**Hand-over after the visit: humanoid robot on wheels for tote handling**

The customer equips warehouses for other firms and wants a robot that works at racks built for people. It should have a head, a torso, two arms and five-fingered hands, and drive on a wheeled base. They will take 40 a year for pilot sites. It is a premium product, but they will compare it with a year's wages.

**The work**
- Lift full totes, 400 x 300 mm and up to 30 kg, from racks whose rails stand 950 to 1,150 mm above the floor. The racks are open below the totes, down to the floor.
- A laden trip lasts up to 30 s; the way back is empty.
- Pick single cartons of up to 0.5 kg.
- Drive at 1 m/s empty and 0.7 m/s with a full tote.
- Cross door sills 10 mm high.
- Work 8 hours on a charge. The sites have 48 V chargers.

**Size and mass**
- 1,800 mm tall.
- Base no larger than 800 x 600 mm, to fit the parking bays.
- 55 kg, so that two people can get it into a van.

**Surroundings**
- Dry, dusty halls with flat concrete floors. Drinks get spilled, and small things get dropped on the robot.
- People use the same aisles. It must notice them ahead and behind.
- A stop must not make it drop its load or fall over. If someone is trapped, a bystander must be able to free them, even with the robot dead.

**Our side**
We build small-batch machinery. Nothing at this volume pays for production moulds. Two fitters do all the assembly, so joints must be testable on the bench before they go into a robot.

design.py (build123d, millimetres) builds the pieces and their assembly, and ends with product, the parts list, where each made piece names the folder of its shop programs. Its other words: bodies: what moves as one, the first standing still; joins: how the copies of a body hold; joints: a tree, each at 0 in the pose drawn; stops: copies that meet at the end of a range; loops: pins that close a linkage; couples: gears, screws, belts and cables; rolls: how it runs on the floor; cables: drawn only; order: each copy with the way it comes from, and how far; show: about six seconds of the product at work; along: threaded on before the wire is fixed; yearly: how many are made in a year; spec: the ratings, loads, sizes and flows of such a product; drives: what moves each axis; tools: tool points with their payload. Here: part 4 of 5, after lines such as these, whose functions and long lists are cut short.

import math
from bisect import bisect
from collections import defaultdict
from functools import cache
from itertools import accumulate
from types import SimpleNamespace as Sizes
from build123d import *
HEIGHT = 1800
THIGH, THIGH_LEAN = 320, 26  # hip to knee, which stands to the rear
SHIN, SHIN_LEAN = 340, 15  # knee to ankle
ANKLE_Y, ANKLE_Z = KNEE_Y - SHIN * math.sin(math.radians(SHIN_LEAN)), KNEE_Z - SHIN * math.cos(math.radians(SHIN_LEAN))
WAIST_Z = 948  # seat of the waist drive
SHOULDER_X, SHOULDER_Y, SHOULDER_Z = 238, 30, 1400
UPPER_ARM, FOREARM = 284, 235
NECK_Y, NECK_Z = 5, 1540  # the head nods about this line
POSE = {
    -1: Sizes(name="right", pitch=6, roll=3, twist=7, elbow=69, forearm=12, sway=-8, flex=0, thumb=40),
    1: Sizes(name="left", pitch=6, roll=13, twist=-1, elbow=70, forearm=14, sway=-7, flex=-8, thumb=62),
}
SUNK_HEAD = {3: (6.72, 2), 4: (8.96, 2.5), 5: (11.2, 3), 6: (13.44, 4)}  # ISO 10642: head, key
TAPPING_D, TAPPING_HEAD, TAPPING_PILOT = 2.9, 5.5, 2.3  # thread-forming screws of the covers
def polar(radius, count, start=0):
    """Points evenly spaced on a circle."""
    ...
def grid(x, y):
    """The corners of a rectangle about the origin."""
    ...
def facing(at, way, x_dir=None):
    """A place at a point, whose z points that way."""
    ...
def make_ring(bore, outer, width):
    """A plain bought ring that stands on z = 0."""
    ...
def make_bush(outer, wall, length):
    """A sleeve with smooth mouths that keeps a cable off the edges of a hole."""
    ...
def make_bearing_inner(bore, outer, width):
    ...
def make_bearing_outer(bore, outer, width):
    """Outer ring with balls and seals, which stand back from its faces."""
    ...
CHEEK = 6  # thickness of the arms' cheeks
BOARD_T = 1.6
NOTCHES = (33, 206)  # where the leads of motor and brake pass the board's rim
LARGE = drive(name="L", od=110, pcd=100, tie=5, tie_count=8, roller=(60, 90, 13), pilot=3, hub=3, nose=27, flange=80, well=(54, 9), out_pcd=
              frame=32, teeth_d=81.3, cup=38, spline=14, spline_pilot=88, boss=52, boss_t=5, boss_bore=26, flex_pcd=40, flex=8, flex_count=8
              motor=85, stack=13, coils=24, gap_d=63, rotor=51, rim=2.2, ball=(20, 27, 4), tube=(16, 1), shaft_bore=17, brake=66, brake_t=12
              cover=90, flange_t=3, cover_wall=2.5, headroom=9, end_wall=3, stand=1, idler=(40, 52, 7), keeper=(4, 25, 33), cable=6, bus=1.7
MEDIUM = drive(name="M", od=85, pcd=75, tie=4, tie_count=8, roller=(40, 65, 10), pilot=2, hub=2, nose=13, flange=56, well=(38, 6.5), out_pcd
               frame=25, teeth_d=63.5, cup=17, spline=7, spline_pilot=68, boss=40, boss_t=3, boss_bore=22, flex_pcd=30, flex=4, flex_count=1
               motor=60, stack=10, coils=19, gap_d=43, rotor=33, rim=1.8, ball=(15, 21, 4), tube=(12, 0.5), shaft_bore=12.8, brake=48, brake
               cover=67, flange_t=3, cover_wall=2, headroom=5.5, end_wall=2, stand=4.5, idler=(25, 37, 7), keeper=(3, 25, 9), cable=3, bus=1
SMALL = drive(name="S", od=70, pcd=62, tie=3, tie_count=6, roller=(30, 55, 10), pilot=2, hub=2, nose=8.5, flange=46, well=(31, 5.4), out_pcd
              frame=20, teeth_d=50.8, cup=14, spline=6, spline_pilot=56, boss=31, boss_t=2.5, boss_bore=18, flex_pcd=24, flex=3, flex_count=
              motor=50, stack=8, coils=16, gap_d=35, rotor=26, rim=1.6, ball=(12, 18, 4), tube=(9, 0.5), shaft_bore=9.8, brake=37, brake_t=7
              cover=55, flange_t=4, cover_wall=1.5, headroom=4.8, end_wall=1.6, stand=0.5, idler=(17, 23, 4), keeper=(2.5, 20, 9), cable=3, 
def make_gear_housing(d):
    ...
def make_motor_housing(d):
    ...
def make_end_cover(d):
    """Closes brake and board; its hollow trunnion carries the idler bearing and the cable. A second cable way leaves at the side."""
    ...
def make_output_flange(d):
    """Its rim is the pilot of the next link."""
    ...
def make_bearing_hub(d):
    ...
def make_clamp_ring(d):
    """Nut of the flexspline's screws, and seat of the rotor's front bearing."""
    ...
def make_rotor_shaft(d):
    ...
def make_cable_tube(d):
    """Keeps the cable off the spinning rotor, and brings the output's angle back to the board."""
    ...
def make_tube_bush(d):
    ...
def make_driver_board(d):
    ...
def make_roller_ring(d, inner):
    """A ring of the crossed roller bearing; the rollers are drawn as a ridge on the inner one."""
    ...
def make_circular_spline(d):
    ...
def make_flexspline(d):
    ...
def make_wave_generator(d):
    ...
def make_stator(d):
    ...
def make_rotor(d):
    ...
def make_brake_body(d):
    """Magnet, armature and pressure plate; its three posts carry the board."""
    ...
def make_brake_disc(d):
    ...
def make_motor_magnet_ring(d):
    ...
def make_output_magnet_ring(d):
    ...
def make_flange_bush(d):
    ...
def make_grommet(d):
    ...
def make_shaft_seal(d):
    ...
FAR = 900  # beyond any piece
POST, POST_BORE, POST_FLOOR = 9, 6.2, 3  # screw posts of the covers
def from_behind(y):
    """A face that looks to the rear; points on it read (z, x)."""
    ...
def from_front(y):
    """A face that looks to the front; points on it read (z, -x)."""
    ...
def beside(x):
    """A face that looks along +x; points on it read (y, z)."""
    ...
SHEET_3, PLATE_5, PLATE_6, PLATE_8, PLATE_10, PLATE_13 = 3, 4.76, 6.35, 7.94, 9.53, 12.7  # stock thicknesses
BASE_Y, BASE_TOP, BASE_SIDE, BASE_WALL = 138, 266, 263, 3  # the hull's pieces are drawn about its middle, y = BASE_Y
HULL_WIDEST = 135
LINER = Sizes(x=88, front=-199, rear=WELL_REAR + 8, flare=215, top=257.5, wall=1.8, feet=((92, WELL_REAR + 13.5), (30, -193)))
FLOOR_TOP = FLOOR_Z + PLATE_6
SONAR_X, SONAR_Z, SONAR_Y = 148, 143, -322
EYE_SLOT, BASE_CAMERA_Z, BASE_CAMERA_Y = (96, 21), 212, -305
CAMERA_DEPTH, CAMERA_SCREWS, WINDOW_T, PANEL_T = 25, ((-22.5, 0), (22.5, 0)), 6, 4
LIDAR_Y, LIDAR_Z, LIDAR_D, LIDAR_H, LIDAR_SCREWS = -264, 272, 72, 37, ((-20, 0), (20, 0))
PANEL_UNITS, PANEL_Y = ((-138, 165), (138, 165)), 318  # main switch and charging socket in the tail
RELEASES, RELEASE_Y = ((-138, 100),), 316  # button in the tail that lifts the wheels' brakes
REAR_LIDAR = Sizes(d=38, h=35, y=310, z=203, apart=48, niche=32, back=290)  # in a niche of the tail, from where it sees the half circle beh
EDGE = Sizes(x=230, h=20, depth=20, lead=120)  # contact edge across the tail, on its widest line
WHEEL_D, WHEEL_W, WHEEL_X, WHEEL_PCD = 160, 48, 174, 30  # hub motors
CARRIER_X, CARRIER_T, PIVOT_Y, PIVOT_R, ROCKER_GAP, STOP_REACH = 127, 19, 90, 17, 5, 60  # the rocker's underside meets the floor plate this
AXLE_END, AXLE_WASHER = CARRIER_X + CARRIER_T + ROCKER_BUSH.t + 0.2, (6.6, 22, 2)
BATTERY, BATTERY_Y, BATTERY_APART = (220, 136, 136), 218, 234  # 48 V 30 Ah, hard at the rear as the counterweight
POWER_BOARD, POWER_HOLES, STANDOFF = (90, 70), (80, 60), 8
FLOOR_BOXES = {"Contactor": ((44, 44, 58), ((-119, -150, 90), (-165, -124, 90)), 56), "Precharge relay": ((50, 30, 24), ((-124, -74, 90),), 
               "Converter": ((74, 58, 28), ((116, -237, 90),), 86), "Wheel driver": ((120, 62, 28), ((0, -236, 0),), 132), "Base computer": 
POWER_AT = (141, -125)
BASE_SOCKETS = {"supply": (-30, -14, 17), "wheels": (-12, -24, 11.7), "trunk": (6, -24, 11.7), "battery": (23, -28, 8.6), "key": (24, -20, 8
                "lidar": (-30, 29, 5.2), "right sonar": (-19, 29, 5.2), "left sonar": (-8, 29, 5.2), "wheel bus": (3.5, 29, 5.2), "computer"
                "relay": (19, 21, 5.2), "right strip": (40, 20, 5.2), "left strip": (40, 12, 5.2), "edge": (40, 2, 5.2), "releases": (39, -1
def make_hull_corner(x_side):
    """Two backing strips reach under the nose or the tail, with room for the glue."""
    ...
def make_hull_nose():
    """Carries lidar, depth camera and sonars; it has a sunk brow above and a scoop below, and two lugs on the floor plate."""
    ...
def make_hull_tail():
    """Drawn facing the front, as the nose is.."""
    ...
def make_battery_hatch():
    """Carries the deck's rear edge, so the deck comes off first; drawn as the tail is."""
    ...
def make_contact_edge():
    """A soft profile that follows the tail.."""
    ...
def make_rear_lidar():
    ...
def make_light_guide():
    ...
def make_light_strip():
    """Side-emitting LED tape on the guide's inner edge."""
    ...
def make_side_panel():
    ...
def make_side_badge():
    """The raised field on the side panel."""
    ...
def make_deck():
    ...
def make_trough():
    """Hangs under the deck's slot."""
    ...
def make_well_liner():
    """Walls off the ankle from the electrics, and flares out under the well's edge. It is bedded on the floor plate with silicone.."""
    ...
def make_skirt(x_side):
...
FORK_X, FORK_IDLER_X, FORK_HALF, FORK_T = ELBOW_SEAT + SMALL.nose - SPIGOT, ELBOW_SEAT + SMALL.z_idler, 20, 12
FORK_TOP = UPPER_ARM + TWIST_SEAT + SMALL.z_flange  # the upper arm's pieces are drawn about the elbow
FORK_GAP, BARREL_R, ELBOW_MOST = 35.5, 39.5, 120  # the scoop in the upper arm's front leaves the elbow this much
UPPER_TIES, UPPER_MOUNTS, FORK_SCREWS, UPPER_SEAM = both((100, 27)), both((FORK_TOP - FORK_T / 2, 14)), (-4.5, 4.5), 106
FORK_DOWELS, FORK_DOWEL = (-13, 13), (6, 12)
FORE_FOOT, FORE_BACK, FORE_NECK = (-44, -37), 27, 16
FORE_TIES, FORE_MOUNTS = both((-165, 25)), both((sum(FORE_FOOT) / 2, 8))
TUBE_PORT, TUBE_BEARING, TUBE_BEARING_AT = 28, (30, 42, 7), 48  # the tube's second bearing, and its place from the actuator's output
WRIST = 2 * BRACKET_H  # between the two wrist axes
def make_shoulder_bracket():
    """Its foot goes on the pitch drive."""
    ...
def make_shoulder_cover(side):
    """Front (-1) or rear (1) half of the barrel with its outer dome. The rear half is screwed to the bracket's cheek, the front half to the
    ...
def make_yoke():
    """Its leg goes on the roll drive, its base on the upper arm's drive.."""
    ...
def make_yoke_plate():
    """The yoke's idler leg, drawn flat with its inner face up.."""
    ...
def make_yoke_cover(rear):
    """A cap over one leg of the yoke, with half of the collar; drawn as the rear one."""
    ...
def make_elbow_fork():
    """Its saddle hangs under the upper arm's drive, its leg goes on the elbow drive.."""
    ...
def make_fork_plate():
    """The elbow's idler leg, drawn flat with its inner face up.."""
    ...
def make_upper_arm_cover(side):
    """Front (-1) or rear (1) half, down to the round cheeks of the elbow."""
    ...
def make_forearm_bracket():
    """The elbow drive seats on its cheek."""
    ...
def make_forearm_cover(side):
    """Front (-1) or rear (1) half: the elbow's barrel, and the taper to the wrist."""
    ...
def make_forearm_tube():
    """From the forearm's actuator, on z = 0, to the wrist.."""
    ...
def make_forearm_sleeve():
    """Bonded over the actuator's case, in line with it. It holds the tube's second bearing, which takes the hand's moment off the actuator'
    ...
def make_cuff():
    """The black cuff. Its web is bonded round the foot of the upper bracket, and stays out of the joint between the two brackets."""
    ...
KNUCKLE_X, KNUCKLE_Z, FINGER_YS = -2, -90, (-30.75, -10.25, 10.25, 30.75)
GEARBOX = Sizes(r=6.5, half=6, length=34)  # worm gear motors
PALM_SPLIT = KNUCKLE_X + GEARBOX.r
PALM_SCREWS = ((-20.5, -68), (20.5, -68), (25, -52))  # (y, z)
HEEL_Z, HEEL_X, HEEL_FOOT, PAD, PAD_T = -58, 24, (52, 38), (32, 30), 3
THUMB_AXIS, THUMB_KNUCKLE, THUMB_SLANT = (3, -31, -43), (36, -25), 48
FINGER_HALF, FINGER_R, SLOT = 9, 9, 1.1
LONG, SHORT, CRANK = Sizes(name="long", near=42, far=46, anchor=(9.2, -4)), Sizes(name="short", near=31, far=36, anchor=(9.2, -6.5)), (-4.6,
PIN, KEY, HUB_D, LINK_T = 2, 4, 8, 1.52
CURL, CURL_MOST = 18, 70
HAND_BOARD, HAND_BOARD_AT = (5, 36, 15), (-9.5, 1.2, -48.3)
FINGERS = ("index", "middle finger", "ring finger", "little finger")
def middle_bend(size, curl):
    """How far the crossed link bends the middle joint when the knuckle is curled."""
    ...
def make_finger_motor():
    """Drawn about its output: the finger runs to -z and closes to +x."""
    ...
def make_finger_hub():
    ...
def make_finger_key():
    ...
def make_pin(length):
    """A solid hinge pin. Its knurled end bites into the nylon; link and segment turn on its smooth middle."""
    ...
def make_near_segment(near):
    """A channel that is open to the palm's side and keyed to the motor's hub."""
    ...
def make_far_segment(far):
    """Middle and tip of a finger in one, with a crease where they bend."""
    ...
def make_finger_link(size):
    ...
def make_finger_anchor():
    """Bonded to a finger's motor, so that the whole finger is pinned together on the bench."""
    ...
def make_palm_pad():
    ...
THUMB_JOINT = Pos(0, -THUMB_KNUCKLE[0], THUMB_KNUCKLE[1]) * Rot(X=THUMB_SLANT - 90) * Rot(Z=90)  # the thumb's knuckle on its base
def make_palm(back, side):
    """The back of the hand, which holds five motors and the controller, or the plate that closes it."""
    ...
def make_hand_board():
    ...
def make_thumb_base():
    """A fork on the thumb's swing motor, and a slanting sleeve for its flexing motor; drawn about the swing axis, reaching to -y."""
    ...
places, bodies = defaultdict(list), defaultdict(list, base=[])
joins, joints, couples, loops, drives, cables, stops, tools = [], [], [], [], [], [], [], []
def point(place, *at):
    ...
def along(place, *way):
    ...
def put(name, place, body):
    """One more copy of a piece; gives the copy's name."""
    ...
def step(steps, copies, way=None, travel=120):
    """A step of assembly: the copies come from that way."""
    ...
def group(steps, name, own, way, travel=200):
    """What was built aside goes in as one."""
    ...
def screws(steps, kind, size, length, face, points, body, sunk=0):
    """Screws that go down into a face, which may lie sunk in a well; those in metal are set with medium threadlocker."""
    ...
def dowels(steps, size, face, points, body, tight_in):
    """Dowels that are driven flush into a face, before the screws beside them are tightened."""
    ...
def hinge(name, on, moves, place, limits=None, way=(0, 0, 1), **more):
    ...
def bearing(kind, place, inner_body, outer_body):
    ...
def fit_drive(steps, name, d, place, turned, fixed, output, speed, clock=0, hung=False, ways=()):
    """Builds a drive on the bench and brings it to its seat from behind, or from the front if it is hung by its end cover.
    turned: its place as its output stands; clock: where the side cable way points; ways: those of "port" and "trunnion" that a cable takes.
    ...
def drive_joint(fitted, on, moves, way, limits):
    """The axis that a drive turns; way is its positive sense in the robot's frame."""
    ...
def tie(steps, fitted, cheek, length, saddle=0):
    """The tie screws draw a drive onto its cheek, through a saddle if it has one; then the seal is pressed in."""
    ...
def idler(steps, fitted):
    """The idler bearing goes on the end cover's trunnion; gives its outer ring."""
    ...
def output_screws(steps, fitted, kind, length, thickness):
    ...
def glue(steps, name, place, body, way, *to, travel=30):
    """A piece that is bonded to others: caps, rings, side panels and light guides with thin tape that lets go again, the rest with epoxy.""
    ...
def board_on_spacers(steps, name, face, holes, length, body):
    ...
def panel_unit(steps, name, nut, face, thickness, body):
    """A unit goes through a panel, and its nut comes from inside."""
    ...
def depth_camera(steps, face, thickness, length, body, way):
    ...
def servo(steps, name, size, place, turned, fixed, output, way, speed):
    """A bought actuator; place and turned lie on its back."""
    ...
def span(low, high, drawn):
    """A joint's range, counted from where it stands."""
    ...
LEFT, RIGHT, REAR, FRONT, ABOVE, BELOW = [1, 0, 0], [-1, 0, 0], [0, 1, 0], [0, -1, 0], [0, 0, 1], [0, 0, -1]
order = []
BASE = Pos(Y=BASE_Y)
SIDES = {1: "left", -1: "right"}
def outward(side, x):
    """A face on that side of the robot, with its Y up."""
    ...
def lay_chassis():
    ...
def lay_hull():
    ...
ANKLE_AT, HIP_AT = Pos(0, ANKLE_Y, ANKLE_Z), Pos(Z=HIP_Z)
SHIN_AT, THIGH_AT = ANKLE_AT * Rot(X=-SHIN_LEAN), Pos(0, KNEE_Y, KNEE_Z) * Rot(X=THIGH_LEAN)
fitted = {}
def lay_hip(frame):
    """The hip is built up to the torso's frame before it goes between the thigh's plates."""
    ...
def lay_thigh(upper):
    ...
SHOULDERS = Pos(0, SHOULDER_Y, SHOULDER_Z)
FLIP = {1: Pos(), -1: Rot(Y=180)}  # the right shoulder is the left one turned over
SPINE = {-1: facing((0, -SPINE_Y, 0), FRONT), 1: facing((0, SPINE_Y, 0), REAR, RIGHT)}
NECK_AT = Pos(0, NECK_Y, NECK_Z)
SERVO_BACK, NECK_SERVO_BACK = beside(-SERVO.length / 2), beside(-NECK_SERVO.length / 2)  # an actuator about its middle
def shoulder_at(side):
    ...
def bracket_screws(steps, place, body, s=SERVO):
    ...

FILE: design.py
def lay_frame():
    own, back, front, seat_at = [], [], [], Pos(Z=WAIST_Z) * UNDERSIDE
    plate = step(own, put("Waist plate", Pos(Z=WAIST_Z), "torso"))
    waist = fitted["waist"] = fit_drive(own, "waist", MEDIUM, seat_at, seat_at, "torso", "hip", 90, ways=["trunnion"])
    tie(own, waist, plate, 60)
    step(own, put("Hip top", HIP_AT * Pos(Z=HIP_TOP), "hip"), BELOW, 30)
    output_screws(own, waist, "Cap", 20, PLATE_13)
    drive_joint(waist, "hip", "torso", ABOVE, [-155, 155])
    plates = {1: step(back, put("Back plate", SPINE[1], "torso"))}
    shelf = facing((0, SPINE_Y, COMPUTER_Z), FRONT)
    step(back, put("Computer", shelf, "torso"), FRONT)
    screws(back, "Cap", 4, 6, shelf * Pos(Z=2), [(-COMPUTER_APART / 2, 0), (COMPUTER_APART / 2, 0)], "torso")
    group(own, "back plate", back, REAR)
    face = SPINE[-1] * Pos(Z=PLATE_5)
    plates[-1] = step(front, put("Front plate", SPINE[-1], "torso"))
    step(front, put("Fan", face * Pos(Y=FAN_Z), "torso"), FRONT, 20)
    screws(front, "Cap", 3, 14, face * Pos(0, FAN_Z, 10), FAN_SCREWS, "torso")
    camera = depth_camera(front, face * Pos(Y=CHEST_CAMERA_Z), PLATE_5, 10, "torso", FRONT)
    glue(front, "Chest window", face * Pos(0, CHEST_CAMERA_Z, CAMERA_DEPTH), "torso", FRONT, camera)
    board_on_spacers(front, "Chest board", face * Pos(Y=HUB_Z), grid(*POWER_HOLES), 14, "torso")
    glue(front, "Speaker", face * Pos(Y=SPEAKER_Z), "torso", FRONT, plates[-1])
    group(own, "front plate", front, FRONT)
    for end, spine in SPINE.items():
        row = spine * Pos(0, WAIST_Z - WAIST_T / 2, PLATE_5)
        dowels(own, WAIST_DOWEL, row, [(x, 0) for x in WAIST_DOWELS], "torso", plates[end])
        screws(own, "Cap", 5, 12, row, [(x, 0) for x in WAIST_SCREWS], "torso")
    for side, name in SIDES.items():
        module = []
        step(module, put("Shoulder plate", SHOULDERS * beside(SHOULDER_PLATE_X if side > 0 else -SHOULDER_PLATE_X - PLATE_10), "torso"))
        seat_at, turned = SHOULDERS * FLIP[side] * beside(PITCH_SEAT), shoulder_at(side) * FLIP[side] * beside(PITCH_SEAT - SHOULDER_X)
        pitch = fitted[name, "pitch"] = fit_drive(module, f"{name} shoulder pitch", MEDIUM, seat_at, turned, "torso", f"{name} shoulder", 80, 180, hung=True, ways=["trunnion"])
        tie(module, pitch, step(module, put("Retainer M", seat_at, "torso"), [side, 0, 0], 30), 70, PLATE_10)
        group(own, f"{name} shoulder module", module, [side, 0, 0], 80)
        for end, spine in SPINE.items():
            screws(own, "Sunk", 4, 12, spine * Pos(Z=PLATE_5), [(-end * side * (SHOULDER_PLATE_X + PLATE_10 / 2), z) for z in SHOULDER_SCREWS[end]], "torso")
        web, half = web_at(side), SPINE_Y + PLATE_5 + WEB.t
        step(own, put("Side web", web, "torso"), along(web, 0, 0, -1), 40)
        for end, flange in ((1, from_behind(half)), (-1, from_front(-half))):
            screws(own, "Cap", 4, 6, web * flange, [(WEB.screw, end * x) for x in WEB_SCREWS], "torso")
        drive_joint(pitch, "torso", f"{name} shoulder", RIGHT, span(-170, 170, POSE[side].pitch))
    neck, foot = [], Pos(0, NECK_Y, NECK_DECK_Z)
    step(neck, put("Neck deck", Pos(Z=NECK_DECK_Z), "torso"))
    servo(neck, "neck turn", BIG_SERVO, foot, foot, "torso", "neck", ABOVE, 120)
    screws(neck, "Cap", 3, 16, foot * Pos(Z=-PLATE_10) * UNDERSIDE, BIG_SERVO.back, "torso")
    group(own, "neck deck", neck, ABOVE, 60)
    for spine in SPINE.values():
        screws(own, "Sunk", 4, 12, spine * Pos(Z=PLATE_5), [(x, NECK_DECK_Z - PLATE_10 / 2) for x in NECK_SCREWS], "torso")
    hinge("neck turn", "torso", "neck", foot, [-90, 90])
    return own


def lay_neck():
    low, own = NECK_AT * Rot(Y=180), []
    step(order, put("Neck bracket", low, "neck"), ABOVE, 40)
    screws(order, "Cap", 3, 10, low * Pos(Z=NECK_SERVO.gap) * UNDERSIDE, BRACKET_HOLES, "neck")
    servo(order, "neck nod", NECK_SERVO, NECK_AT * NECK_SERVO_BACK, NECK_AT * NECK_SERVO_BACK, "neck", "head", ABOVE, 120)
    bracket_screws(order, low, "neck", NECK_SERVO)
    step(own, put("Tapped neck bracket", NECK_AT, "head"))
    step(own, put("Head carrier", Pos(), "head"), ABOVE, 20)
    screws(own, "Cap", 3, 6, NECK_AT * Pos(Z=NECK_BRACKET_H + CARRIER.t), BRACKET_HOLES, "head")
    board_on_spacers(own, "Eye board", facing((0, CARRIER.front, EYE_Z), FRONT), EYE_HOLES, 14, "head")
    depth_camera(own, facing((0, CARRIER.front, HEAD_CAMERA_Z), FRONT), CARRIER.t, 8, "head", FRONT)
    group(order, "head frame", own, ABOVE, 60)
    bracket_screws(order, NECK_AT, "head", NECK_SERVO)
    hinge("neck nod", "neck", "head", NECK_AT, [-35, 16], LEFT)  # the low chin reaches the chest at 17


def lay_torso_covers():
    rear, front, face = [], [], []
    back = step(rear, put("Upper back", Pos(), "torso"))
    blades = {side: glue(rear, f"Shoulder blade {name}", Pos(), "torso", [side, 0, 0], back) for side, name in SIDES.items()}
    glue(rear, "Lower back", Pos(), "torso", BELOW, back, *blades.values())
    ring = lambda side, end: SHOULDERS * outward(side, TORSO_END) * Rot(Z=-90 * side * end)
    for side in SIDES:
        glue(rear, "Shoulder ring", ring(side, 1), "torso", [side, 0, 0], blades[side])
    panel_unit(rear, "Stop button", "Panel nut M22", facing((0, STOP_Y, STOP_Z), REAR), PANEL_T, "torso")
    for z, x in BACK_RELEASES:
        panel_unit(rear, "Release button", "Panel nut M16", facing((x, BACK_RELEASE_Y, z), REAR), PANEL_T, "torso")
    group(order, "back shell", rear, REAR)
    screws(order, "Cap", 3, 8, from_behind(SPINE_Y + PLATE_5 + POST_FLOOR), BACK_MOUNTS, "torso")
    belly = step(front, put("Belly", Pos(), "torso"))
    chests = [glue(front, f"Chest {name}", Pos(), "torso", ABOVE, belly) for name in SIDES.values()]
    glue(front, "Chest panel", Pos(), "torso", FRONT, belly, *chests, travel=60)
    for side, chest in zip(SIDES, chests):
        glue(front, "Shoulder ring", ring(side, -1), "torso", [side, 0, 0], chest)
    group(order, "front shell", front, FRONT, 150)
    screws(order, "Tapping", 2.9, 9.5, from_behind(TORSO_SPLIT + POST_FLOOR), TORSO_TIES, "torso")
    skull = step(order, put("Skull", Pos(), "head"), REAR)
    screws(order, "Cap", 3, 6, from_behind(CARRIER.back + POST_FLOOR), HEAD_MOUNTS, "head")
    shell = step(face, put("Face shell", Pos(), "head"))
    visor = glue(face, "Visor", Pos(), "head", FRONT, shell, travel=70)
    for name in SIDES.values():
        glue(face, f"Eye {name}", Pos(), "head", FRONT, visor, travel=40)
    group(order, "face", face, FRONT, 150)
    screws(order, "Tapping", 2.9, 9.5, from_behind(HEAD_SPLIT + POST_FLOOR), HEAD_TIES, "head")
    for side in SIDES:
        glue(order, "Ear disc", Pos(0, HEAD_SPLIT, EAR_Z) * outward(side, EAR_X), "head", [side, 0, 0], skull)


# ---------------------------------------------------------------- Hands and arms
def finger_motor(steps, name, place, turned, fixed, output, way=None):
    halves = [put("Finger motor", place, fixed), put("Finger motor hub", turned, output)]
    drives.append({"joint": name, "by": halves, "rated": 0.5, "peak": 1, "speed": 90})
    return step(steps, halves, way, 45)


def lay_finger(steps, name, knuckle, on, lug, near, far, way):
    """Two segments, and the crossed link that bends the far one as the near one curls. The pins come from that way."""
    curled = knuckle * Rot(Y=-CURL)
    middle = curled * Pos(Z=-near.near) * Rot(Y=-middle_bend(near, CURL))
    anchor, crank = knuckle * Pos(near.anchor[0], 0, near.anchor[1]), middle * Pos(CRANK[0], 0, CRANK[1])
    across, own = along(knuckle, 0, 1, 0), []
    pin = lambda place, half, body: put(f"Hinge pin {PIN}x{2 * half}", place * from_behind(-half), body)
    tip = step(own, put(f"Far segment {far.name}", middle, f"{name} far"))
    step(own, put(f"Finger link {near.name}", Plane(anchor.position, crank.position - anchor.position, across).location * Pos(Z=-LINK_T / 2), f"{name} link"), along(curled, 0, 0, 1), 10)
    joins.append([step(own, pin(crank, GEARBOX.half, f"{name} far"), way, 14), tip, "press"])
    group(steps, f"{name} tip", own, along(knuckle, 0, 0, -1), 15)
    joins.append([step(steps, pin(anchor, GEARBOX.half, on), way, 14), lug, "press"])
    root = step(steps, put(f"Near segment {near.name}", curled, f"{name} near"), along(curled, -1, 0, 0), 25)
    joins.append([step(steps, put("Finger key", curled, f"{name} near"), way, 20), root, "glue"])
    joins.append([step(steps, pin(middle, FINGER_HALF, f"{name} near"), way, 20), root, "press"])
    hinge(name, on, f"{name} near", knuckle, span(0, CURL_MOST, CURL), FRONT)
    hinge(f"{name} middle", f"{name} near", f"{name} far", middle, way=FRONT)
    hinge(f"{name} link", on, f"{name} link", anchor, way=FRONT)
    loops.append({"between": [f"{name} link", f"{name} far"], "at": point(crank), "axis": across})


def lay_hand(side, at):
    name, own, thumb = SIDES[side], [], []
    hand, inward, mirrored = f"{name} hand", along(at, -side, 0, 0), lambda x, y, z: at * Pos(-side * x, y, z)
    back = step(own, put(f"Hand back {name}", at, hand))
    glue(own, "Hand controller", mirrored(*HAND_BOARD_AT), hand, inward, back)
    for finger, y in zip(FINGERS, FINGER_YS):  # each finger is built on the bench and laid in whole; the palm shuts it in, and with the palm off it lifts out alone
        knuckle, module = mirrored(KNUCKLE_X, y, KNUCKLE_Z) * Rot(Z=90 + 90 * side), []
        motor = finger_motor(module, f"{name} {finger}", knuckle, knuckle * Rot(Y=-CURL), hand, f"{name} {finger} near")
        anchor = glue(module, "Finger anchor", knuckle, hand, inward, motor, travel=10)
        lay_finger(module, f"{name} {finger}", knuckle, hand, anchor, LONG, SHORT if finger == FINGERS[-1] else LONG, along(at, 0, 1, 0))
        group(own, f"{name} {finger}", module, inward, 45)
    pivot = mirrored(*THUMB_AXIS)
    swung = pivot * Rot(Z=-side * POSE[side].thumb)
    joins.append([finger_motor(own, f"{name} thumb swing", pivot * Rot(X=-90), swung * Rot(X=-90), hand, f"{name} thumb base", inward), back, "glue"])
    palm = step(own, put(f"Palm {name}", at, hand), inward, 30)
    screws(own, "Tapping", 2.9, 9.5, at * outward(-side, PALM_SPLIT + POST_FLOOR), [(-side * y, z) for y, z in PALM_SCREWS], hand)
    pad = glue(own, "Palm pad", at * Pos(Z=HEEL_Z) * outward(-side, HEEL_X), hand, inward, palm, travel=10)
    base, knuckle = step(thumb, put("Thumb base", swung, f"{name} thumb base")), swung * THUMB_JOINT
    joins.append([finger_motor(thumb, f"{name} thumb", knuckle, knuckle * Rot(Y=-CURL), f"{name} thumb base", f"{name} thumb near", along(knuckle, 0, 0, -1)), base, "glue"])
    lay_finger(thumb, f"{name} thumb", knuckle, f"{name} thumb base", base, SHORT, SHORT, along(knuckle, 0, 1, 0))
    group(own, f"{name} thumb", thumb, along(swung, 0, -1, 0), 30)
    joins.append([step(own, put("Finger key", swung * Rot(X=-90), f"{name} thumb base"), along(at, 0, 0, 1), 22), base, "glue"])
    hinge(f"{name} thumb swing", hand, f"{name} thumb base", pivot, span(0, 85, POSE[side].thumb), (0, 0, -side))
    bracket = step(own, put("Actuator bracket", at * Rot(Z=90) * UNDERSIDE, hand), along(at, 0, 0, 1), 30)
    glue(own, "Bracket bush", at * from_behind(SERVO.length / 2), hand, along(at, 0, 1, 0), bracket, travel=10)
    screws(own, "Sunk tapping", 2.9, 9.5, at * Pos(Z=-SERVO.gap - (SUNK_HEAD[3][0] - TAPPING_HEAD) / 2), BRACKET_HOLES, hand, 1)
    frames[name]["thumb"] = knuckle
    tools.append({"on": pad, "at": point(at, -side * (HEEL_X + PAD_T), 0, HEEL_Z), "payload_kg": 15})
    return own


def lay_wrist(side, first, swayed, second, flexed):
    """Two actuators crosswise, with the cuff round their brackets."""
    name, own = SIDES[side], []
    wrist, up, down = f"{name} wrist", along(swayed, 0, 0, 1), along(swayed, 0, 0, -1)
    upper, lower = swayed * Rot(Y=180), second * Rot(Z=-90)
    step(own, put("Tapped actuator bracket", lower, wrist))
    bracket = step(own, put("Actuator bracket", upper, wrist), up, 40)
    screws(own, "Sunk", 3, 8, swayed * Pos(Z=-SERVO.gap), BRACKET_HOLES, wrist)
    glue(own, "Cuff", swayed, wrist, up, bracket, travel=50)
    servo(own, f"{name} wrist sway", SERVO, swayed * SERVO_BACK, first * SERVO_BACK, wrist, f"{name} forearm tube", up, 200)
    bracket_screws(own, upper, wrist)
    servo(own, f"{name} wrist flex", SERVO, second * Rot(Z=90) * SERVO_BACK, flexed * Rot(Z=90) * SERVO_BACK, wrist, f"{name} hand", down, 200)
    bracket_screws(own, lower, wrist)
    hinge(f"{name} wrist sway", f"{name} forearm tube", wrist, first, span(-40, 40, POSE[side].sway), RIGHT)
    hinge(f"{name} wrist flex", wrist, f"{name} hand", second, span(-90, 90, POSE[side].flex), (0, side, 0))
    return own


def half_covers(steps, name, at, body, mount_y, mounts, ties, front_turn=0, rise=0):
    """The rear half is screwed to the link, the front half to the rear one."""
    step(steps, put(f"{name} rear", at, body), along(at, 0, 1, 0), 70)
    screws(steps, "Cap", 3, 8, at * from_behind(mount_y + POST_FLOOR), mounts, body)
    step(steps, put(f"{name} front", at * Rot(Z=front_turn), body), along(at, 0, -1, rise), 100)
    screws(steps, "Tapping", 2.9, 9.5, at * from_behind(POST_FLOOR), ties, body)


def lay_forearm(side, upper, at):
    name, pose, own = SIDES[side], POSE[side], []
    forearm, tube, down = f"{name} forearm", f"{name} forearm tube", along(at, 0, 0, -1)
    turned = at * Rot(Z=-side * pose.forearm)
    first = turned * Pos(Z=-FOREARM)
    swayed = first * Rot(X=-pose.sway)
    second = swayed * Pos(Z=-WRIST)
    flexed = second * Rot(Y=side * pose.flex)
    bracket, foot = step(own, put("Forearm bracket", at, forearm)), Pos(Z=FORE_FOOT[0]) * UNDERSIDE
    case = servo(own, f"{name} forearm turn", BIG_SERVO, at * foot, turned * foot, forearm, tube, down, 180)
    screws(own, "Cap", 3, 14, at * Pos(Z=FORE_FOOT[1]), BIG_SERVO.back, forearm)
    hinge(f"{name} forearm turn", forearm, tube, at, span(-170, 170, pose.forearm), (0, 0, -side))
    sleeve = glue(own, "Forearm sleeve", at * foot * Pos(Z=BIG_SERVO.length), forearm, down, case, travel=40)
    rings = bearing("Tube bearing", at * foot * Pos(Z=BIG_SERVO.length + TUBE_BEARING_AT), tube, forearm)
    step(own, rings, down, 20)
    joins.extend([[rings[1], sleeve, "press"], [rings[0], step(own, put("Forearm tube", turned * foot * Pos(Z=BIG_SERVO.length), tube), down, 70), "press"]])
    screws(own, "Cap", 3, 10, turned * foot * Pos(Z=BIG_SERVO.length + 4), BIG_SERVO.front[:4], tube)
    angle = step(own, put("Actuator bracket", first, tube), down, 30)
    glue(own, "Bracket bush", first * beside(SERVO.length / 2), tube, along(first, 1, 0, 0), angle, travel=10)
    screws(own, "Sunk", 3, 10, first * Pos(Z=SERVO.gap) * UNDERSIDE, BRACKET_HOLES, tube)
    group(own, f"{name} wrist", lay_wrist(side, first, swayed, second, flexed), down, 40)
    bracket_screws(own, first, tube)
    group(own, f"{name} hand", lay_hand(side, flexed), along(flexed, 0, 0, -1), 40)
    bracket_screws(own, flexed * Rot(Z=90) * UNDERSIDE, f"{name} hand")
    elbow = fitted[name, "elbow"] = fit_drive(own, f"{name} elbow", SMALL, at * beside(ELBOW_SEAT), upper * beside(ELBOW_SEAT), forearm, f"{name} upper arm", 130, -60, ways=["port"])
    tie(own, elbow, bracket, 55)
    elbow.ring = idler(own, elbow)
    half_covers(own, "Forearm cover", at, forearm, FORE_BACK, FORE_MOUNTS, FORE_TIES)
    drive_joint(elbow, f"{name} upper arm", forearm, along(at, -1, 0, 0), span(0, ELBOW_MOST, pose.elbow))
    frames[name].update(first=first, swayed=swayed, second=second, flexed=flexed, turned=turned)
    return own


def lay_arm(side):
    name, pose, own = SIDES[side], POSE[side], []
    shoulder, yoke, arm = f"{name} shoulder", f"{name} yoke", f"{name} upper arm"
    ball, rolled = shoulder_at(side) * FLIP[side], shoulder_at(side) * Rot(Y=-side * pose.roll)
    twisted = rolled * Rot(Z=-side * pose.twist)
    upper = twisted * Pos(Z=-UPPER_ARM)
    frames[name] = dict(ball=ball, rolled=rolled, upper=upper, fore=upper * Rot(X=-pose.elbow))
    front, rear, up = along(ball, 0, -1, 0), along(ball, 0, 1, 0), along(rolled, 0, 0, 1)
    bracket = step(order, put("Shoulder bracket", ball, shoulder), [side, 0, 0], 30)
    output_screws(order, fitted[name, "pitch"], "Cap", 16, FOOT_T)
    seat_at = facing((0, ROLL_SEAT, 0), FRONT)
    roll = fitted[name, "roll"] = fit_drive(order, f"{name} shoulder roll", MEDIUM, ball * seat_at, rolled * seat_at, shoulder, yoke, 80, 180, ways=["port", "trunnion"])
    tie(order, roll, bracket, 60)
    half_covers(order, "Shoulder cover", ball, shoulder, ROLL_SEAT, BALL_MOUNTS, BALL_TIES)
    ring = idler(order, roll)
    drive_joint(roll, shoulder, yoke, along(ball, 0, -side, 0), span(-20, 150, pose.roll))
    step(own, put("Elbow fork", upper, arm))
    seat_at = twisted * Pos(Z=TWIST_SEAT)
    twist = fitted[name, "twist"] = fit_drive(own, f"{name} upper arm turn", SMALL, seat_at, rolled * Pos(Z=TWIST_SEAT) * Rot(Z=90), arm, yoke, 130, 120, hung=True, ways=["trunnion"])
    tie(own, twist, step(own, put("Retainer S", seat_at, arm), up, 30), 65, FORK_T)
    drive_joint(twist, yoke, arm, along(rolled, 0, 0, -side), span(-170, 170, pose.twist))
    group(own, f"{name} forearm", lay_forearm(side, upper, frames[name]["fore"]), along(upper, -1, 0, 0), 100)
    output_screws(own, fitted[name, "elbow"], "Sunk", 10, CHEEK)
    outer = upper * beside(FORK_IDLER_X - PLATE_5)
    plate = step(own, put("Fork plate", outer, arm), along(upper, -1, 0, 0), 30)
    joins.append([fitted[name, "elbow"].ring, plate, "press"])
    dowels(own, FORK_DOWEL, outer * UNDERSIDE, [(y, FORK_T / 2 - FORK_TOP) for y in FORK_DOWELS], arm, plate)
    screws(own, "Sunk", 3, 10, outer * UNDERSIDE, [(y, FORK_T / 2 - FORK_TOP) for y in FORK_SCREWS], arm)
    half_covers(own, "Upper arm cover", upper, arm, 36, UPPER_MOUNTS, UPPER_TIES, rise=0.75)
    step(own, put("Yoke", rolled, yoke), up, 30)
    output_screws(own, twist, "Cap", 14, YOKE_BASE[1] - YOKE_BASE[0])
    group(order, f"{name} arm", own, front, 130)
    output_screws(order, roll, "Sunk", 16, YOKE_T)
    joins.append([ring, step(order, put("Yoke plate", rolled * facing((0, YOKE_BACK + PLATE_8, 0), FRONT), yoke), rear, 30), "press"])
    screws(order, "Cap", 4, 16, rolled * from_behind(YOKE_BACK + PLATE_8), YOKE_SCREWS, yoke)
    half_covers(order, "Yoke cover", rolled, yoke, YOKE_BACK + PLATE_8, YOKE_MOUNTS, YOKE_TIES, 180)


frames = {}
lay_chassis()
lay_hull()
lay_thigh(lay_hip(lay_frame()))
lay_neck()
lay_torso_covers()
lay_arm(1)
lay_arm(-1)


# ---------------------------------------------------------------- Cables
# Through the joints they run as loose, fine-stranded FEP cores in a braided sleeve, which take a joint's twist over their free length.
# Each drive's leads are plugged to its board on the bench, before its end cover goes on, and leave it as pigtails. These are threaded with bare crimp contacts,
# which then click into in-line plugs under the links' covers; the plugs are not drawn
TWIN, PHASES, THIN_CORES, ETHERNET, FINGER_LEAD = ("red", "black"), ("blue", "yellow", "green"), 3.6, 2.4, 1.4


def on(body, place, *points):
    return [(body, (place * Pos(*p)).position) for p in points]


def cable(d, *runs, colour="black"):
    """A cable through corners, each rounded with three diameters' radius."""
    corners = [corner for run in runs for corner in run]
    ways = [(b - a).normalized() for (_, a), (_, b) in zip(corners, corners[1:])]
    through = [(*corners[0], ways[0])]
    for (body, spot), a, b in zip(corners[1:], ways, ways[1:]):
        back = 3.05 * d * math.tan(math.radians(a.get_angle(b)) / 2)
        through += [(body, spot - a * back, a), (body, spot + b * back, b)] if back > 0.01 else [(body, spot, a)]
    through.append((*corners[-1], ways[-1]))
    cables.append({"d": d, "finish": f"{colour} rubber", "through": [[body, [round(v, 2) for v in spot], [round(v, 4) for v in way]] for body, spot, way in through]})


def leads(d, colours, *runs, up=None):
    """Single wires side by side: across their sharpest bend, or level if up is given."""
    corners = [corner for run in runs for corner in run]
    spots = [spot for _, spot in corners]
    across = max(((b - a).cross(c - b) for a, b, c in zip(spots, spots[1:], spots[2:])), key=abs) if up is None else Vector(up).cross(spots[-1] - spots[0])
    for k, colour in enumerate(colours):
        cable(d, [(body, spot + across.normalized() * 1.05 * d * (k - (len(colours) - 1) / 2)) for body, spot in corners], colour=colour)


def board_of(each):
    return each.place * Pos(Z=each.d.z_board) * UNDERSIDE


LANE = BOARD_T + 3.5  # leads run over a driver board's parts at this height


def at_bore(each):
    """A cable's sheath ends in the middle hole of a drive's board."""
    each.ends.append(on(each.fixed, board_of(each), (0, 0, 0.5 - each.d.bus), (0, 0, LANE)))
    return on(each.fixed, board_of(each), (0, 0, BOARD_T))


def at_trunnion(each):
    each.ends.append(on(each.fixed, board_of(each), (0, 0, BOARD_T + each.d.headroom + 3.5), (0, 0, LANE)))
    return on(each.fixed, each.place, (0, 0, each.d.z_room))


def at_port(each, radius):
    """Out through the side of a drive's end cover."""
    inside = each.d.cavity / 2 - 4
    each.ends.append(on(each.fixed, each.port, (inside + 1, 0, 0), (inside - 5.5, 0, each.d.z_board - LANE - each.d.z_room - each.d.headroom / 2 - 0.3)))
    return on(each.fixed, each.port, (inside, 0, 0), (radius, 0, 0))


def lay_drive_leads(each):
    """The bus in and out, the motor's three phases and the brake, each to its socket on the board. A CAN pair and the release core, not drawn, run with each thin bus lead"""
    d, board = each.d, lambda *points: on(each.fixed, board_of(each), *points)
    sockets, bulkhead = [board((*bus, LANE - 0.7), (*link, LANE - 1.5)) for bus, link in zip(d.bus_plugs, d.link_plugs)], d.z_board - d.z_rear
    if sum(abs(end[-1][1] - near[0][1]) - abs(end[-1][1] - other[0][1]) for end, near, other in zip(each.ends, sockets, sockets[::-1])) > 0:
        sockets.reverse()
    for end, (bus, link) in zip(each.ends, sockets):
        leads(d.bus, TWIN, end, [bus], up=along(each.place, 0, 0, 1))
        if d is LARGE:
            cable(THIN_CORES, end[-1:], [link], colour="grey")
    if d is LARGE:  # the Ethernet pair passes the board by, through an in-line plug
        cable(ETHERNET, *([(body, spot + Vector(along(each.place, 0, 0, -2.5)))] for body, spot in (end[-1] for end in each.ends)), colour="blue")
    (mx, my), (bx, by) = d.notches
    leads(d.lead, PHASES, board((d.post_r, 0, d.z_board - d.z_bulkhead - 0.8), (d.post_r, 0, bulkhead + 2), (mx, my, -3 * d.lead), (mx, my, LANE), (*d.motor_plug, LANE - 0.7)))
    leads(0.8, TWIN, board((*polar(d.brake / 2, 1, NOTCHES[1])[0], bulkhead + 5), (bx, by, bulkhead + 7), (bx, by, LANE - 1), (*d.brake_plug, LANE - 1.5)))


def base_socket(name, lane_y, z):
    """Along a lane to the base board, and down into a socket."""
    u, v, height = BASE_SOCKETS[name]
    x, y = POWER_AT[0] + u, POWER_AT[1] + v
    return on("base", BASE, *[(x, lane_y, z)] * (lane_y is not None), (x, y, z), (x, y, FLOOR_TOP + STANDOFF + height))


def lay_base_cables():
    base, top, front = lambda *points: on("base", BASE, *points), FLOOR_TOP + BATTERY[2], BATTERY_Y - BATTERY[1] / 2
    lid = lambda name, x, y, z: base((x, y, FLOOR_TOP + FLOOR_BOXES[name][0][2]), (x, y, z))  # out of a box, and up to that height
    (first_x, first_y, _), (second_x, second_y, _) = FLOOR_BOXES["Contactor"][1]
    (key_x, panel_z), (socket_x, _) = PANEL_UNITS
    cable(6, base((-102, front, 126), (-102, first_y + 22, 126)))  # battery to the first contactor
    cable(6, lid("Contactor", first_x - 8, first_y + 6, 156), lid("Contactor", second_x - 4, second_y - 6, 156)[::-1])
    cable(6, lid("Contactor", second_x + 8, second_y - 15, 166), base((second_x + 8, -222, 166)), base_socket("supply", -222, 166))
    cable(4, base((second_x + 12, second_y + 22, 122), (-132, -88, 122), (-132, -88, FLOOR_TOP + FLOOR_BOXES["Precharge relay"][0][2])))  # across the second contactor, and to its coil
    under_trough = lambda x, y, s: lid("Safety relay", x, y, 136) + base((s * 112, y, 136))
    cable(4, under_trough(-40, 58, -1), base((-112, -60, 150)), lid("Contactor", -112, first_y + 12, 150)[::-1])  # coil and mirror contact
    cable(4, under_trough(-28, 66, -1)[:2], base((-122, 66, 136)), lid("Precharge relay", -122, -60, 136)[::-1])
    cable(4, under_trough(30, 58, 1), base((112, -70, 148)), base_socket("relay", None, 148))
    cable(4, base((98, 170, top), (98, 170, 228)), base_socket("battery", None, 228))
    cable(4, base((key_x, PANEL_Y - 28, panel_z), (key_x, 250, panel_z), (key_x, 250, 228), (socket_x, 250, 228)), base_socket("key", None, 228))
    cable(5, base((socket_x, PANEL_Y - 24, panel_z), (socket_x, 270, panel_z), (BATTERY[0] / 2, 270, panel_z)))  # charging socket to battery
    cable(2, base((socket_x + 6, PANEL_Y - 24, panel_z), (socket_x + 6, 250, panel_z), (socket_x + 6, 250, 222)), base_socket("key", None, 222))  # and to the release rail
    wheels_x, button_z = RELEASES[0]
    cable(3, base((wheels_x, RELEASE_Y - 22, button_z), (wheels_x, 278, button_z), (-126, 262, 220), (126, 262, 220)), base_socket("releases", None, 220))
    cable(3, base((EDGE.lead, 330, HULL_WIDEST), (EDGE.lead, -90, HULL_WIDEST), (150, -112, HULL_WIDEST)), base_socket("edge", None, HULL_WIDEST))
    cable(3, base((0, REAR_LIDAR.y, REAR_LIDAR.z), (0, REAR_LIDAR.y, 178), (-105, 296, 178), (-118, 284, 178), (-118, -60, 178)), lid("Base computer", -135, -215, 178)[::-1])  # the rear lidar's USB
    cable(5, lid("Converter", 130, -215, 136), base_socket("converter", None, 136))
    cable(5, lid("Wheel driver", 45, -240, 142), base_socket("wheels", -240, 142))
    cable(3, lid("Wheel driver", 20, -216, 132), base_socket("wheel bus", -216, 132))
    cable(4, lid("Base computer", -130, -234, 174), base_socket("computer", -234, 174))
    cable(4, base((-45, -292, BASE_CAMERA_Z), (-80, -292, BASE_CAMERA_Z)), lid("Base computer", -120, -254, BASE_CAMERA_Z)[::-1])  # the camera's USB
    cable(4, base((0, LIDAR_Y + 20, LIDAR_Z + GUARD_T), (0, LIDAR_Y + 20, 156)), base_socket("lidar", LIDAR_Y + 20, 156))
    cable(3, base((-SONAR_X, -298, SONAR_Z), (-SONAR_X, -272, SONAR_Z), (-100, -272, 165)), base_socket("right sonar", -272, 165))
    cable(3, base((SONAR_X, -298, SONAR_Z), (SONAR_X, -280, SONAR_Z)), base_socket("left sonar", -250, SONAR_Z))
    for side, name in SIDES.items():
        x = side * (LINER.x + 5.4)
        cable(5, on(f"{name} rocker", BASE, (side * (CARRIER_X + 11), 0, WHEEL_D / 2), (side * 112, 0, WHEEL_D / 2)), base((x, -28, 94), (x, -80, 114), (x, -180, 124), (x, -212, 124)), lid("Wheel driver", side * 50, -222, 124)[::-1])
    leads(1.4, TWIN, base((BASE_SIDE, -140, 83), (236, -140, 104)), base_socket("left strip", None, 104))
    leads(1.4, TWIN, base((-BASE_SIDE, -140, 83), (-236, -140, 100), (-200, -210, 150), (-130, -266, 150), (130, -266, 150), (196, -210, 150), (196, -128, 112)), base_socket("right strip", None, 112))

def lay_trunk():
    ankle, knee, hip, waist = (fitted[name] for name in ("ankle", "knee", "hip", "waist"))
    fork = on("base", Pos(), (125, ANKLE_Y, ANKLE_Z))
    cable(6, base_socket("trunk", None, ANKLE_Z)[::-1], fork, on("base", Pos(), (DRIVE_PLATE_X, ANKLE_Y, ANKLE_Z)), at_bore(ankle))
    cable(THIN_CORES, base_socket("link", None, ANKLE_Z - 20)[::-1], on("base", Pos(), (112, ANKLE_Y, ANKLE_Z)), colour="grey")  # its thin cores branch off
    plug = (-104, -224)  # and so does its Ethernet pair, which has a plug of its own on each computer
    cable(ETHERNET, on("base", BASE, (*plug, FLOOR_TOP + FLOOR_BOXES["Base computer"][0][2]), (*plug, 190), (118, -212, 190)), on("base", Pos(), (118, ANKLE_Y, ANKLE_Z)), colour="blue")
    cable(6, at_port(ankle, 50), on("shin", SHIN_AT, (-59.5, 65, 65), (-59.5, 65, SHIN - 65), (-59.5, 45, SHIN - 45)), at_port(knee, 50)[::-1])
    cable(6, at_bore(knee), on("thigh", THIGH_AT, (86.5, 0, 0), (86.5, 0, THIGH)), at_bore(hip))
    torso, hub = lambda *points: on("torso", Pos(), *points), -SPINE_Y - PLATE_5 - STANDOFF - BOARD_T - 2.6

    def socket(name, dx, dz):
        """Level with the chest board, from that far off into a socket."""
        x, z = CHEST_SOCKETS[name]
        return torso((x + dx, hub, HUB_Z + z + dz), (x + 3 * bool(dx) * math.copysign(1, dx), hub, HUB_Z + z + 3 * bool(dz) * math.copysign(1, dz)))

    cable(6, at_port(hip, 57), on("hip", HIP_AT, (0, 0, 96), (0, 0, HIP_TOP)), torso((0, 0, 1070), (0, -28, 1120), (0, -28, 1260), (-70, -28, 1331), (-70, hub - 2, 1337), (-37, hub - 2, 1337)))
    cable(THIN_CORES, torso((-35, -28, 1295.5), (-60, -28, 1359)), socket("link", -24, 0), colour="grey")
    cable(ETHERNET, on("torso", board_of(waist), (0, 0, BOARD_T)), torso((5, 0, 1070), (5, -28, 1120), (5, -28, 1275), (-20, 20, 1290), (-20, 20, 1250)), colour="blue")  # it leaves the sheath in the waist's bore
    waist.ends.append(on("torso", board_of(waist), (-6, 0, BOARD_T + MEDIUM.headroom + 3.5), (-6, 0, LANE)))
    cable(3, socket("waist", 0, -26)[::-1], torso((-70, hub, 1290), (-70, hub, 1322), (-70, -36, 1322), (-7, -36, 1255), (-7, -28, 1120), (-6, 0, 1070)), waist.ends[0][:1])
    cable(4, torso((30, 10, 1250), (30, 10, 1300), (66, -10, 1359)), socket("computer", 27, 0))
    cable(4, torso((20, 10, 1250), (20, 10, 1310), (66, -10, 1396), (66, hub, 1396)), socket("data", 0, 22))
    cable(3, torso((0, 64, STOP_Z), (0, 0, STOP_Z), (70, -20, 1345)), socket("stop", 31, 0))
    for z, x in BACK_RELEASES:  # the middle one's leads pass behind the computer's cables
        leads(1.4, TWIN, torso((x, BACK_RELEASE_Y - 22, z), (x, 36, z), *[(45, 30, 1300)] * (not x), (50, -10, 1318), (72, -30, 1331)), socket("releases", 33, 0))
    cable(3, torso((-45, -67, CHEST_CAMERA_Z), (-78, -67, CHEST_CAMERA_Z), (-78, -67, 1316), (-78, 0, 1316), (-35, 0, 1285), (-35, 0, 1250)))  # chest camera to computer
    leads(1.4, TWIN, torso((0, -60, FAN_Z + 20), (0, -60, 1120), (-50, -60, 1220), (-50, -60, 1388)), socket("fan", 0, 14))
    leads(1.4, TWIN, torso((0, -59.3, SPEAKER_Z - 20), (0, -59.3, 1388), (60, -59.3, 1388), (60, -10, 1388), (10, 10, 1300), (10, 10, 1250)))  # speaker to computer
    cable(3, socket("neck", 0, -26)[::-1], torso((74, hub, 1290), (74, hub, 1314), (74, -30, 1314), (0, NECK_Y, 1410), (0, NECK_Y, NECK_DECK_Z)), on("neck", NECK_AT, (0, 0, -NECK_SERVO.d / 2)))
    round_neck = lambda s: (on("torso", NECK_AT, (-42 * s, 0, -78), (-24 * s, -35 * s, -62)) + on("neck", NECK_AT, (24 * s, -35 * s, -44), (38 * s, 0, -24))
                            + on("head", NECK_AT, (36 * s, 0, 35)))  # half a turn of slack
    cable(3, socket("head", 0, 22)[::-1], torso((-62, hub, 1400), (-62, -20, 1410)), round_neck(1), on("head", Pos(), (EYE_PLUG_X, -48, EYE_Z), (EYE_PLUG_X, CARRIER.front - STANDOFF + 3.6, EYE_Z)))
    cable(3, torso((40, 22, 1250), (40, 22, 1400), (42, -12, 1436)), round_neck(-1), on("head", Pos(), (-57, -48, 1668), (-57, -71, HEAD_CAMERA_Z), (-45, -77, HEAD_CAMERA_Z)))  # computer to head camera, USB
    for side, name in SIDES.items():
        cable(3, socket(f"{name} arm", 0, -18)[::-1], torso((side * 60, hub, 1298), (side * 60, -20, 1298), (side * 62, SHOULDER_Y, SHOULDER_Z)), at_trunnion(fitted[name, "pitch"]))


def lay_arm_cables(side):
    name = SIDES[side]
    pitch, roll, twist, elbow = (fitted[name, joint] for joint in ("pitch", "roll", "twist", "elbow"))
    f, hand, wrist, tube = Sizes(**frames[name]), f"{name} hand", f"{name} wrist", f"{name} forearm tube"
    lane, way, port = YOKE_BACK + PLATE_8 + 2.8, YOKE_BASE[1] - 4.3, BRACKET_H + TUBE_PORT
    cable(3, at_bore(pitch), on(pitch.output, f.ball, (-47, 0, 0)), at_port(roll, 47)[::-1])
    cable(3, at_trunnion(roll), on(roll.output, f.rolled, (0, lane, 0), (0, lane, way), (0, 0, way)), at_bore(twist))
    cable(3, at_trunnion(twist), on(twist.fixed, f.upper, (0, 0, 80), (-41, 0, 56), (-41, 0, 36), (-45.2, 0, 23), (-45.2, 0, 0)), at_bore(elbow))
    cable(3, at_port(elbow, 33), on(elbow.fixed, f.fore, (-27, 22, -48), (-26, 22, -62), (-19.9, 16.8, -70)))
    down = SERVO.length / 2 + 10.5  # beside the bracket's cheek, and through its bush into the actuator's bore, where the joint only twists the cable
    cable(3, on(elbow.fixed, f.fore, (0, 0, -60)), on(tube, f.first, (0, 0, port + 16), (down, 0, port - 15), (down, 0, 0), (SERVO.length / 2 - 1, 0, 0)), on(wrist, f.swayed, (0, 0, 0)))
    cable(3, on(wrist, f.swayed, (0, 0, -SERVO.d / 2), (0, 0, SERVO.d / 2 - WRIST)))
    leads(1.5, ("black", "black"), on(wrist, f.second, (0, 0, 0)), on(hand, f.flexed, (0, 29, 0), (0, 28.2, -35), (0, 17, -45), (side * 7, 12, -48)))
    for y in FINGER_YS:
        cable(FINGER_LEAD, on(hand, f.flexed, (side * 6.2, y / 2.2, -49), (side * 6, y / 2.2, -55.2), (side * 6, y, -55.2)))
    cable(FINGER_LEAD, on(hand, f.flexed, (side * 7, 8, -43), (-side * 3, 8, -43), (-side * 3, 3, -43)))
    cable(FINGER_LEAD, on(f"{name} thumb base", f.thumb, (0, 0, GEARBOX.length), (0, 0, GEARBOX.length + 15)), on(hand, f.flexed, (side * 6, -32, -32), (side * 6, -15.5, -33), (side * 6, -15.5, -43)))


lay_base_cables()
lay_trunk()
lay_arm_cables(1)
lay_arm_cables(-1)
for each in fitted.values():
    lay_drive_leads(each)


def copies(name, piece):
    return [place * piece for place in places[name]]


if __name__ == "__main__":
    assembly = Compound(children=[
        *copies("Floor plate", make_floor_plate()),  # Floor plate
        *copies("Castor beam", make_castor_beam()),  # Castor beam
        *copies("Castor hub", make_castor_hub()),  # Castor hub
        *copies("Castor wheel", make_castor_wheel()),  # Castor wheel
        *copies("Wheel carrier left", make_wheel_carrier(1)),  # Wheel carrier left
        *copies("Wheel carrier right", make_wheel_carrier(-1)),  # Wheel carrier right
        *copies("Rocker axle", make_rocker_axle()),  # Rocker axle
        *copies("Rocker bush", make_rocker_bush()),  # Rocker bush
        *copies("Axle washer", make_ring(*AXLE_WASHER)),  # Axle washer
        *copies("Hub motor stator", make_hub_stator()),  # Hub motor stator
        *copies("Hub motor wheel", make_hub_wheel()),  # Hub motor wheel
        *copies("Battery", make_unit_box(BATTERY, BATTERY_APART, 6)),  # Battery
        *copies("Contactor", make_unit_box(*FLOOR_BOXES["Contactor"][::2], 4)),  # Contactor
        *copies("Precharge relay", make_unit_box(*FLOOR_BOXES["Precharge relay"][::2], 4)),  # Precharge relay
        *copies("Safety relay", make_unit_box(*FLOOR_BOXES["Safety relay"][::2], 4)),  # Safety relay
        *copies("Base computer", make_unit_box(*FLOOR_BOXES["Base computer"][::2], 4)),  # Base computer
        *copies("Converter", make_unit_box(*FLOOR_BOXES["Converter"][::2], 4)),  # Converter
        *copies("Wheel driver", make_unit_box(*FLOOR_BOXES["Wheel driver"][::2], 4)),  # Wheel driver
        *copies("Base board", make_power_board()),  # Base board
        *copies("Chest board", make_power_board()),  # Chest board
        *copies("Spacer", make_spacer()),  # Spacer
        *copies("Hull nose", make_hull_nose()),  # Hull nose
        *copies("Hull tail", make_hull_tail()),  # Hull tail
        *copies("Hull corner A", make_hull_corner(1)),  # Hull corner A
        *copies("Hull corner B", make_hull_corner(-1)),  # Hull corner B
        *copies("Battery hatch", make_battery_hatch()),  # Battery hatch
        *copies("Skirt A", make_skirt(1)),  # Skirt A
        *copies("Skirt B", make_skirt(-1)),  # Skirt B
        *copies("Light guide", make_light_guide()),  # Light guide
        *copies("Light strip", make_light_strip()),  # Light strip
        *copies("Side panel", make_side_panel()),  # Side panel
        *copies("Side badge", make_side_badge()),  # Side badge
        *copies("Deck", make_deck()),  # Deck
        *copies("Trough", make_trough()),  # Trough
        *copies("Well liner", make_well_liner()),  # Well liner
        *copies("Depth camera", make_depth_camera()),  # Depth camera
        *copies("Base window", make_camera_window(*EYE_SLOT)),  # Base window
        *copies("Chest window", make_camera_window(*CHEST_SLOT)),  # Chest window
        *copies("Lidar", make_lidar()),  # Lidar
        *copies("Rear lidar", make_rear_lidar()),  # Rear lidar
        *copies("Lidar guard", make_lidar_guard()),  # Lidar guard
        *copies("Sonar", make_panel_unit(20, 3, 16, 24)),  # Sonar
        *copies("Contact edge", make_contact_edge()),  # Contact edge
        *copies("Main switch", make_panel_unit(29, 12, 22, 28)),  # Main switch
        *copies("Charging socket", make_panel_unit(29, 6, 22, 24)),  # Charging socket
        *copies("Stop button", make_stop_button()),  # Stop button
        *copies("Release button", make_panel_unit(19, 2, 16, 22)),  # Release button
        *copies("Panel nut M16", make_panel_nut(16)),  # Panel nut M16
        *copies("Panel nut M22", make_panel_nut(22)),  # Panel nut M22
        *copies("Ankle drive cheek", make_ankle_cheek(True)),  # Ankle drive cheek
        *copies("Ankle idler cheek", make_ankle_cheek(False)),  # Ankle idler cheek
        *copies("Shin drive plate", make_shin_plate(True)),  # Shin drive plate
        *copies("Shin saddle plate", make_shin_plate(False)),  # Shin saddle plate
        *copies("Thigh drive plate", make_thigh_plate(True)),  # Thigh drive plate
        *copies("Thigh idler plate", make_thigh_plate(False)),  # Thigh idler plate
        *copies("Hip drive cheek", make_hip_cheek(True)),  # Hip drive cheek
        *copies("Hip saddle cheek", make_hip_cheek(False)),  # Hip saddle cheek
        *copies("Cross bar", make_cross_bar()),  # Cross bar
        *copies("Hip top", make_hip_top()),  # Hip top
        *copies("Shin cover left", make_shin_cover(1)),  # Shin cover left
        *copies("Shin cover right", make_shin_cover(-1)),  # Shin cover right
        *copies("Cable duct", make_cable_duct()),  # Cable duct
        *copies("Joint ring", make_joint_ring(360)),  # Joint ring
        *copies("Hip ring", make_joint_ring(180)),  # Hip ring
        *copies("Thigh cover left", make_thigh_cover(True)),  # Thigh cover left
        *copies("Thigh cover right", make_thigh_cover(False)),  # Thigh cover right
        *copies("Thigh liner left", make_thigh_liner(True)),  # Thigh liner left
        *copies("Thigh liner right", make_thigh_liner(False)),  # Thigh liner right
        *copies("Thigh cap", make_disc(CAP_D, CAP_T)),  # Thigh cap
        *copies("Hip cover front", make_hip_cover(-1)),  # Hip cover front
        *copies("Hip cover rear", make_hip_cover(1)),  # Hip cover rear
        *copies("Waist ring", make_waist_ring()),  # Waist ring
        *copies("Waist plate", make_waist_plate()),  # Waist plate
        *copies("Front plate", make_spine_plate(-1)),  # Front plate
        *copies("Back plate", make_spine_plate(1)),  # Back plate
        *copies("Side web", make_side_web()),  # Side web
        *copies("Shoulder plate", make_shoulder_plate()),  # Shoulder plate
        *copies("Neck deck", make_neck_deck()),  # Neck deck
        *copies("Computer", make_unit_box(COMPUTER, COMPUTER_APART, 4)),  # Computer
        *copies("Fan", make_fan()),  # Fan
        *copies("Speaker", make_speaker()),  # Speaker
        *copies("Chest panel", make_chest_panel()),  # Chest panel
        *copies("Chest left", make_chest_side(1)),  # Chest left
        *copies("Chest right", make_chest_side(-1)),  # Chest right
        *copies("Belly", make_belly()),  # Belly
        *copies("Upper back", make_back(-BLADE_X, BLADE_X, COVER_SEAM, HEIGHT)),  # Upper back
        *copies("Lower back", make_back(-FAR, FAR, 0, COVER_SEAM)),  # Lower back
        *copies("Shoulder blade left", make_back(BLADE_X, FAR, COVER_SEAM, HEIGHT)),  # Shoulder blade left
        *copies("Shoulder blade right", make_back(-FAR, -BLADE_X, COVER_SEAM, HEIGHT)),  # Shoulder blade right
        *copies("Shoulder ring", make_shoulder_ring()),  # Shoulder ring
        *copies("Wrist actuator case", make_servo_case(SERVO)),  # Wrist actuator case
        *copies("Wrist actuator output", make_servo_output(SERVO)),  # Wrist actuator output
        *copies("Neck actuator case", make_servo_case(NECK_SERVO)),  # Neck actuator case
        *copies("Neck actuator output", make_servo_output(NECK_SERVO)),  # Neck actuator output
        *copies("Forearm actuator case", make_servo_case(BIG_SERVO)),  # Forearm actuator case
        *copies("Forearm actuator output", make_servo_output(BIG_SERVO)),  # Forearm actuator output
        *copies("Actuator bracket", make_servo_bracket(SERVO, False)),  # Actuator bracket
        *copies("Tapped actuator bracket", make_servo_bracket(SERVO, True)),  # Tapped actuator bracket
        *copies("Neck bracket", make_servo_bracket(NECK_SERVO, False)),  # Neck bracket
        *copies("Tapped neck bracket", make_servo_bracket(NECK_SERVO, True)),  # Tapped neck bracket
        *copies("Bracket bush", make_bush(7, 0.5, SERVO.cheek)),  # Bracket bush
        *copies("Head carrier", make_head_carrier()),  # Head carrier
        *copies("Eye board", make_eye_board()),  # Eye board
        *copies("Skull", make_skull()),  # Skull
        *copies("Face shell", make_face_shell()),  # Face shell
        *copies("Visor", make_visor()),  # Visor
        *copies("Eye left", make_eye(1)),  # Eye left
        *copies("Eye right", make_eye(-1)),  # Eye right
        *copies("Ear disc", make_disc(EAR_D, EAR_T)),  # Ear disc
        *copies("Shoulder bracket", make_shoulder_bracket()),  # Shoulder bracket
        *copies("Yoke", make_yoke()),  # Yoke
        *copies("Elbow fork", make_elbow_fork()),  # Elbow fork
        *copies("Forearm bracket", make_forearm_bracket()),  # Forearm bracket
        *copies("Yoke plate", make_yoke_plate()),  # Yoke plate
        *copies("Fork plate", make_fork_plate()),  # Fork plate
        *copies("Forearm tube", make_forearm_tube()),  # Forearm tube
        *copies("Forearm sleeve", make_forearm_sleeve()),  # Forearm sleeve
        *copies("Tube bearing inner", make_bearing_inner(*TUBE_BEARING)),  # Tube bearing inner
        *copies("Tube bearing outer", make_bearing_outer(*TUBE_BEARING)),  # Tube bearing outer
        *copies("Shoulder cover front", make_shoulder_cover(-1)),  # Shoulder cover front
        *copies("Shoulder cover rear", make_shoulder_cover(1)),  # Shoulder cover rear
        *copies("Yoke cover front", make_yoke_cover(False)),  # Yoke cover front
        *copies("Yoke cover rear", make_yoke_cover(True)),  # Yoke cover rear
        *copies("Upper arm cover front", make_upper_arm_cover(-1)),  # Upper arm cover front
        *copies("Upper arm cover rear", make_upper_arm_cover(1)),  # Upper arm cover rear
        *copies("Forearm cover front", make_forearm_cover(-1)),  # Forearm cover front
        *copies("Forearm cover rear", make_forearm_cover(1)),  # Forearm cover rear
        *copies("Cuff", make_cuff()),  # Cuff
        *copies("Hand back left", make_palm(True, 1)),  # Hand back left
        *copies("Palm left", make_palm(False, 1)),  # Palm left
        *copies("Hand back right", make_palm(True, -1)),  # Hand back right
        *copies("Palm right", make_palm(False, -1)),  # Palm right
        *copies("Palm pad", make_palm_pad()),  # Palm pad
        *copies("Hand controller", make_hand_board()),  # Hand controller
        *copies("Finger motor", make_finger_motor()),  # Finger motor
        *copies("Finger motor hub", make_finger_hub()),  # Finger motor hub
        *copies("Finger key", make_finger_key()),  # Finger key
        *copies("Finger anchor", make_finger_anchor()),  # Finger anchor
        *copies("Thumb base", make_thumb_base()),  # Thumb base
        *copies("Near segment long", make_near_segment(LONG.near)),  # Near segment long
        *copies("Far segment long", make_far_segment(LONG.far)),  # Far segment long
        *copies("Finger link long", make_finger_link(LONG)),  # Finger link long
        *copies("Near segment short", make_near_segment(SHORT.near)),  # Near segment short
        *copies("Far segment short", make_far_segment(SHORT.far)),  # Far segment short
        *copies("Finger link short", make_finger_link(SHORT)),  # Finger link short
        *copies("Hinge pin 2x12", make_pin(12)),  # Hinge pin 2x12
        *copies("Hinge pin 2x18", make_pin(18)),  # Hinge pin 2x18
        *copies("Gear housing L", make_gear_housing(LARGE)),  # Gear housing L
        *copies("Motor housing L", make_motor_housing(LARGE)),  # Motor housing L
        *copies("End cover L", make_end_cover(LARGE)),  # End cover L
        *copies("Output flange L", make_output_flange(LARGE)),  # Output flange L
        *copies("Bearing hub L", make_bearing_hub(LARGE)),  # Bearing hub L
        *copies("Clamp ring L", make_clamp_ring(LARGE)),  # Clamp ring L
        *copies("Rotor shaft L", make_rotor_shaft(LARGE)),  # Rotor shaft L
        *copies("Cable tube L", make_cable_tube(LARGE)),  # Cable tube L
        *copies("Driver board L", make_driver_board(LARGE)),  # Driver board L
        *copies("Roller bearing outer L", make_roller_ring(LARGE, False)),  # Roller bearing outer L
        *copies("Roller bearing inner L", make_roller_ring(LARGE, True)),  # Roller bearing inner L
        *copies("Circular spline L", make_circular_spline(LARGE)),  # Circular spline L
        *copies("Flexspline L", make_flexspline(LARGE)),  # Flexspline L
        *copies("Wave generator L", make_wave_generator(LARGE)),  # Wave generator L
        *copies("Motor stator L", make_stator(LARGE)),  # Motor stator L
        *copies("Motor rotor L", make_rotor(LARGE)),  # Motor rotor L
        *copies("Brake body L", make_brake_body(LARGE)),  # Brake body L
        *copies("Brake disc L", make_brake_disc(LARGE)),  # Brake disc L
        *copies("Motor magnet ring L", make_motor_magnet_ring(LARGE)),  # Motor magnet ring L
        *copies("Output magnet ring L", make_output_magnet_ring(LARGE)),  # Output magnet ring L
        *copies("Shaft seal L", make_shaft_seal(LARGE)),  # Shaft seal L
        *copies("Flange bush L", make_flange_bush(LARGE)),  # Flange bush L
        *copies("Tube bush L", make_tube_bush(LARGE)),  # Tube bush L
        *copies("Grommet L", make_grommet(LARGE)),  # Grommet L
        *copies("Rotor bearing L inner", make_bearing_inner(*LARGE.ball)),  # Rotor bearing L inner
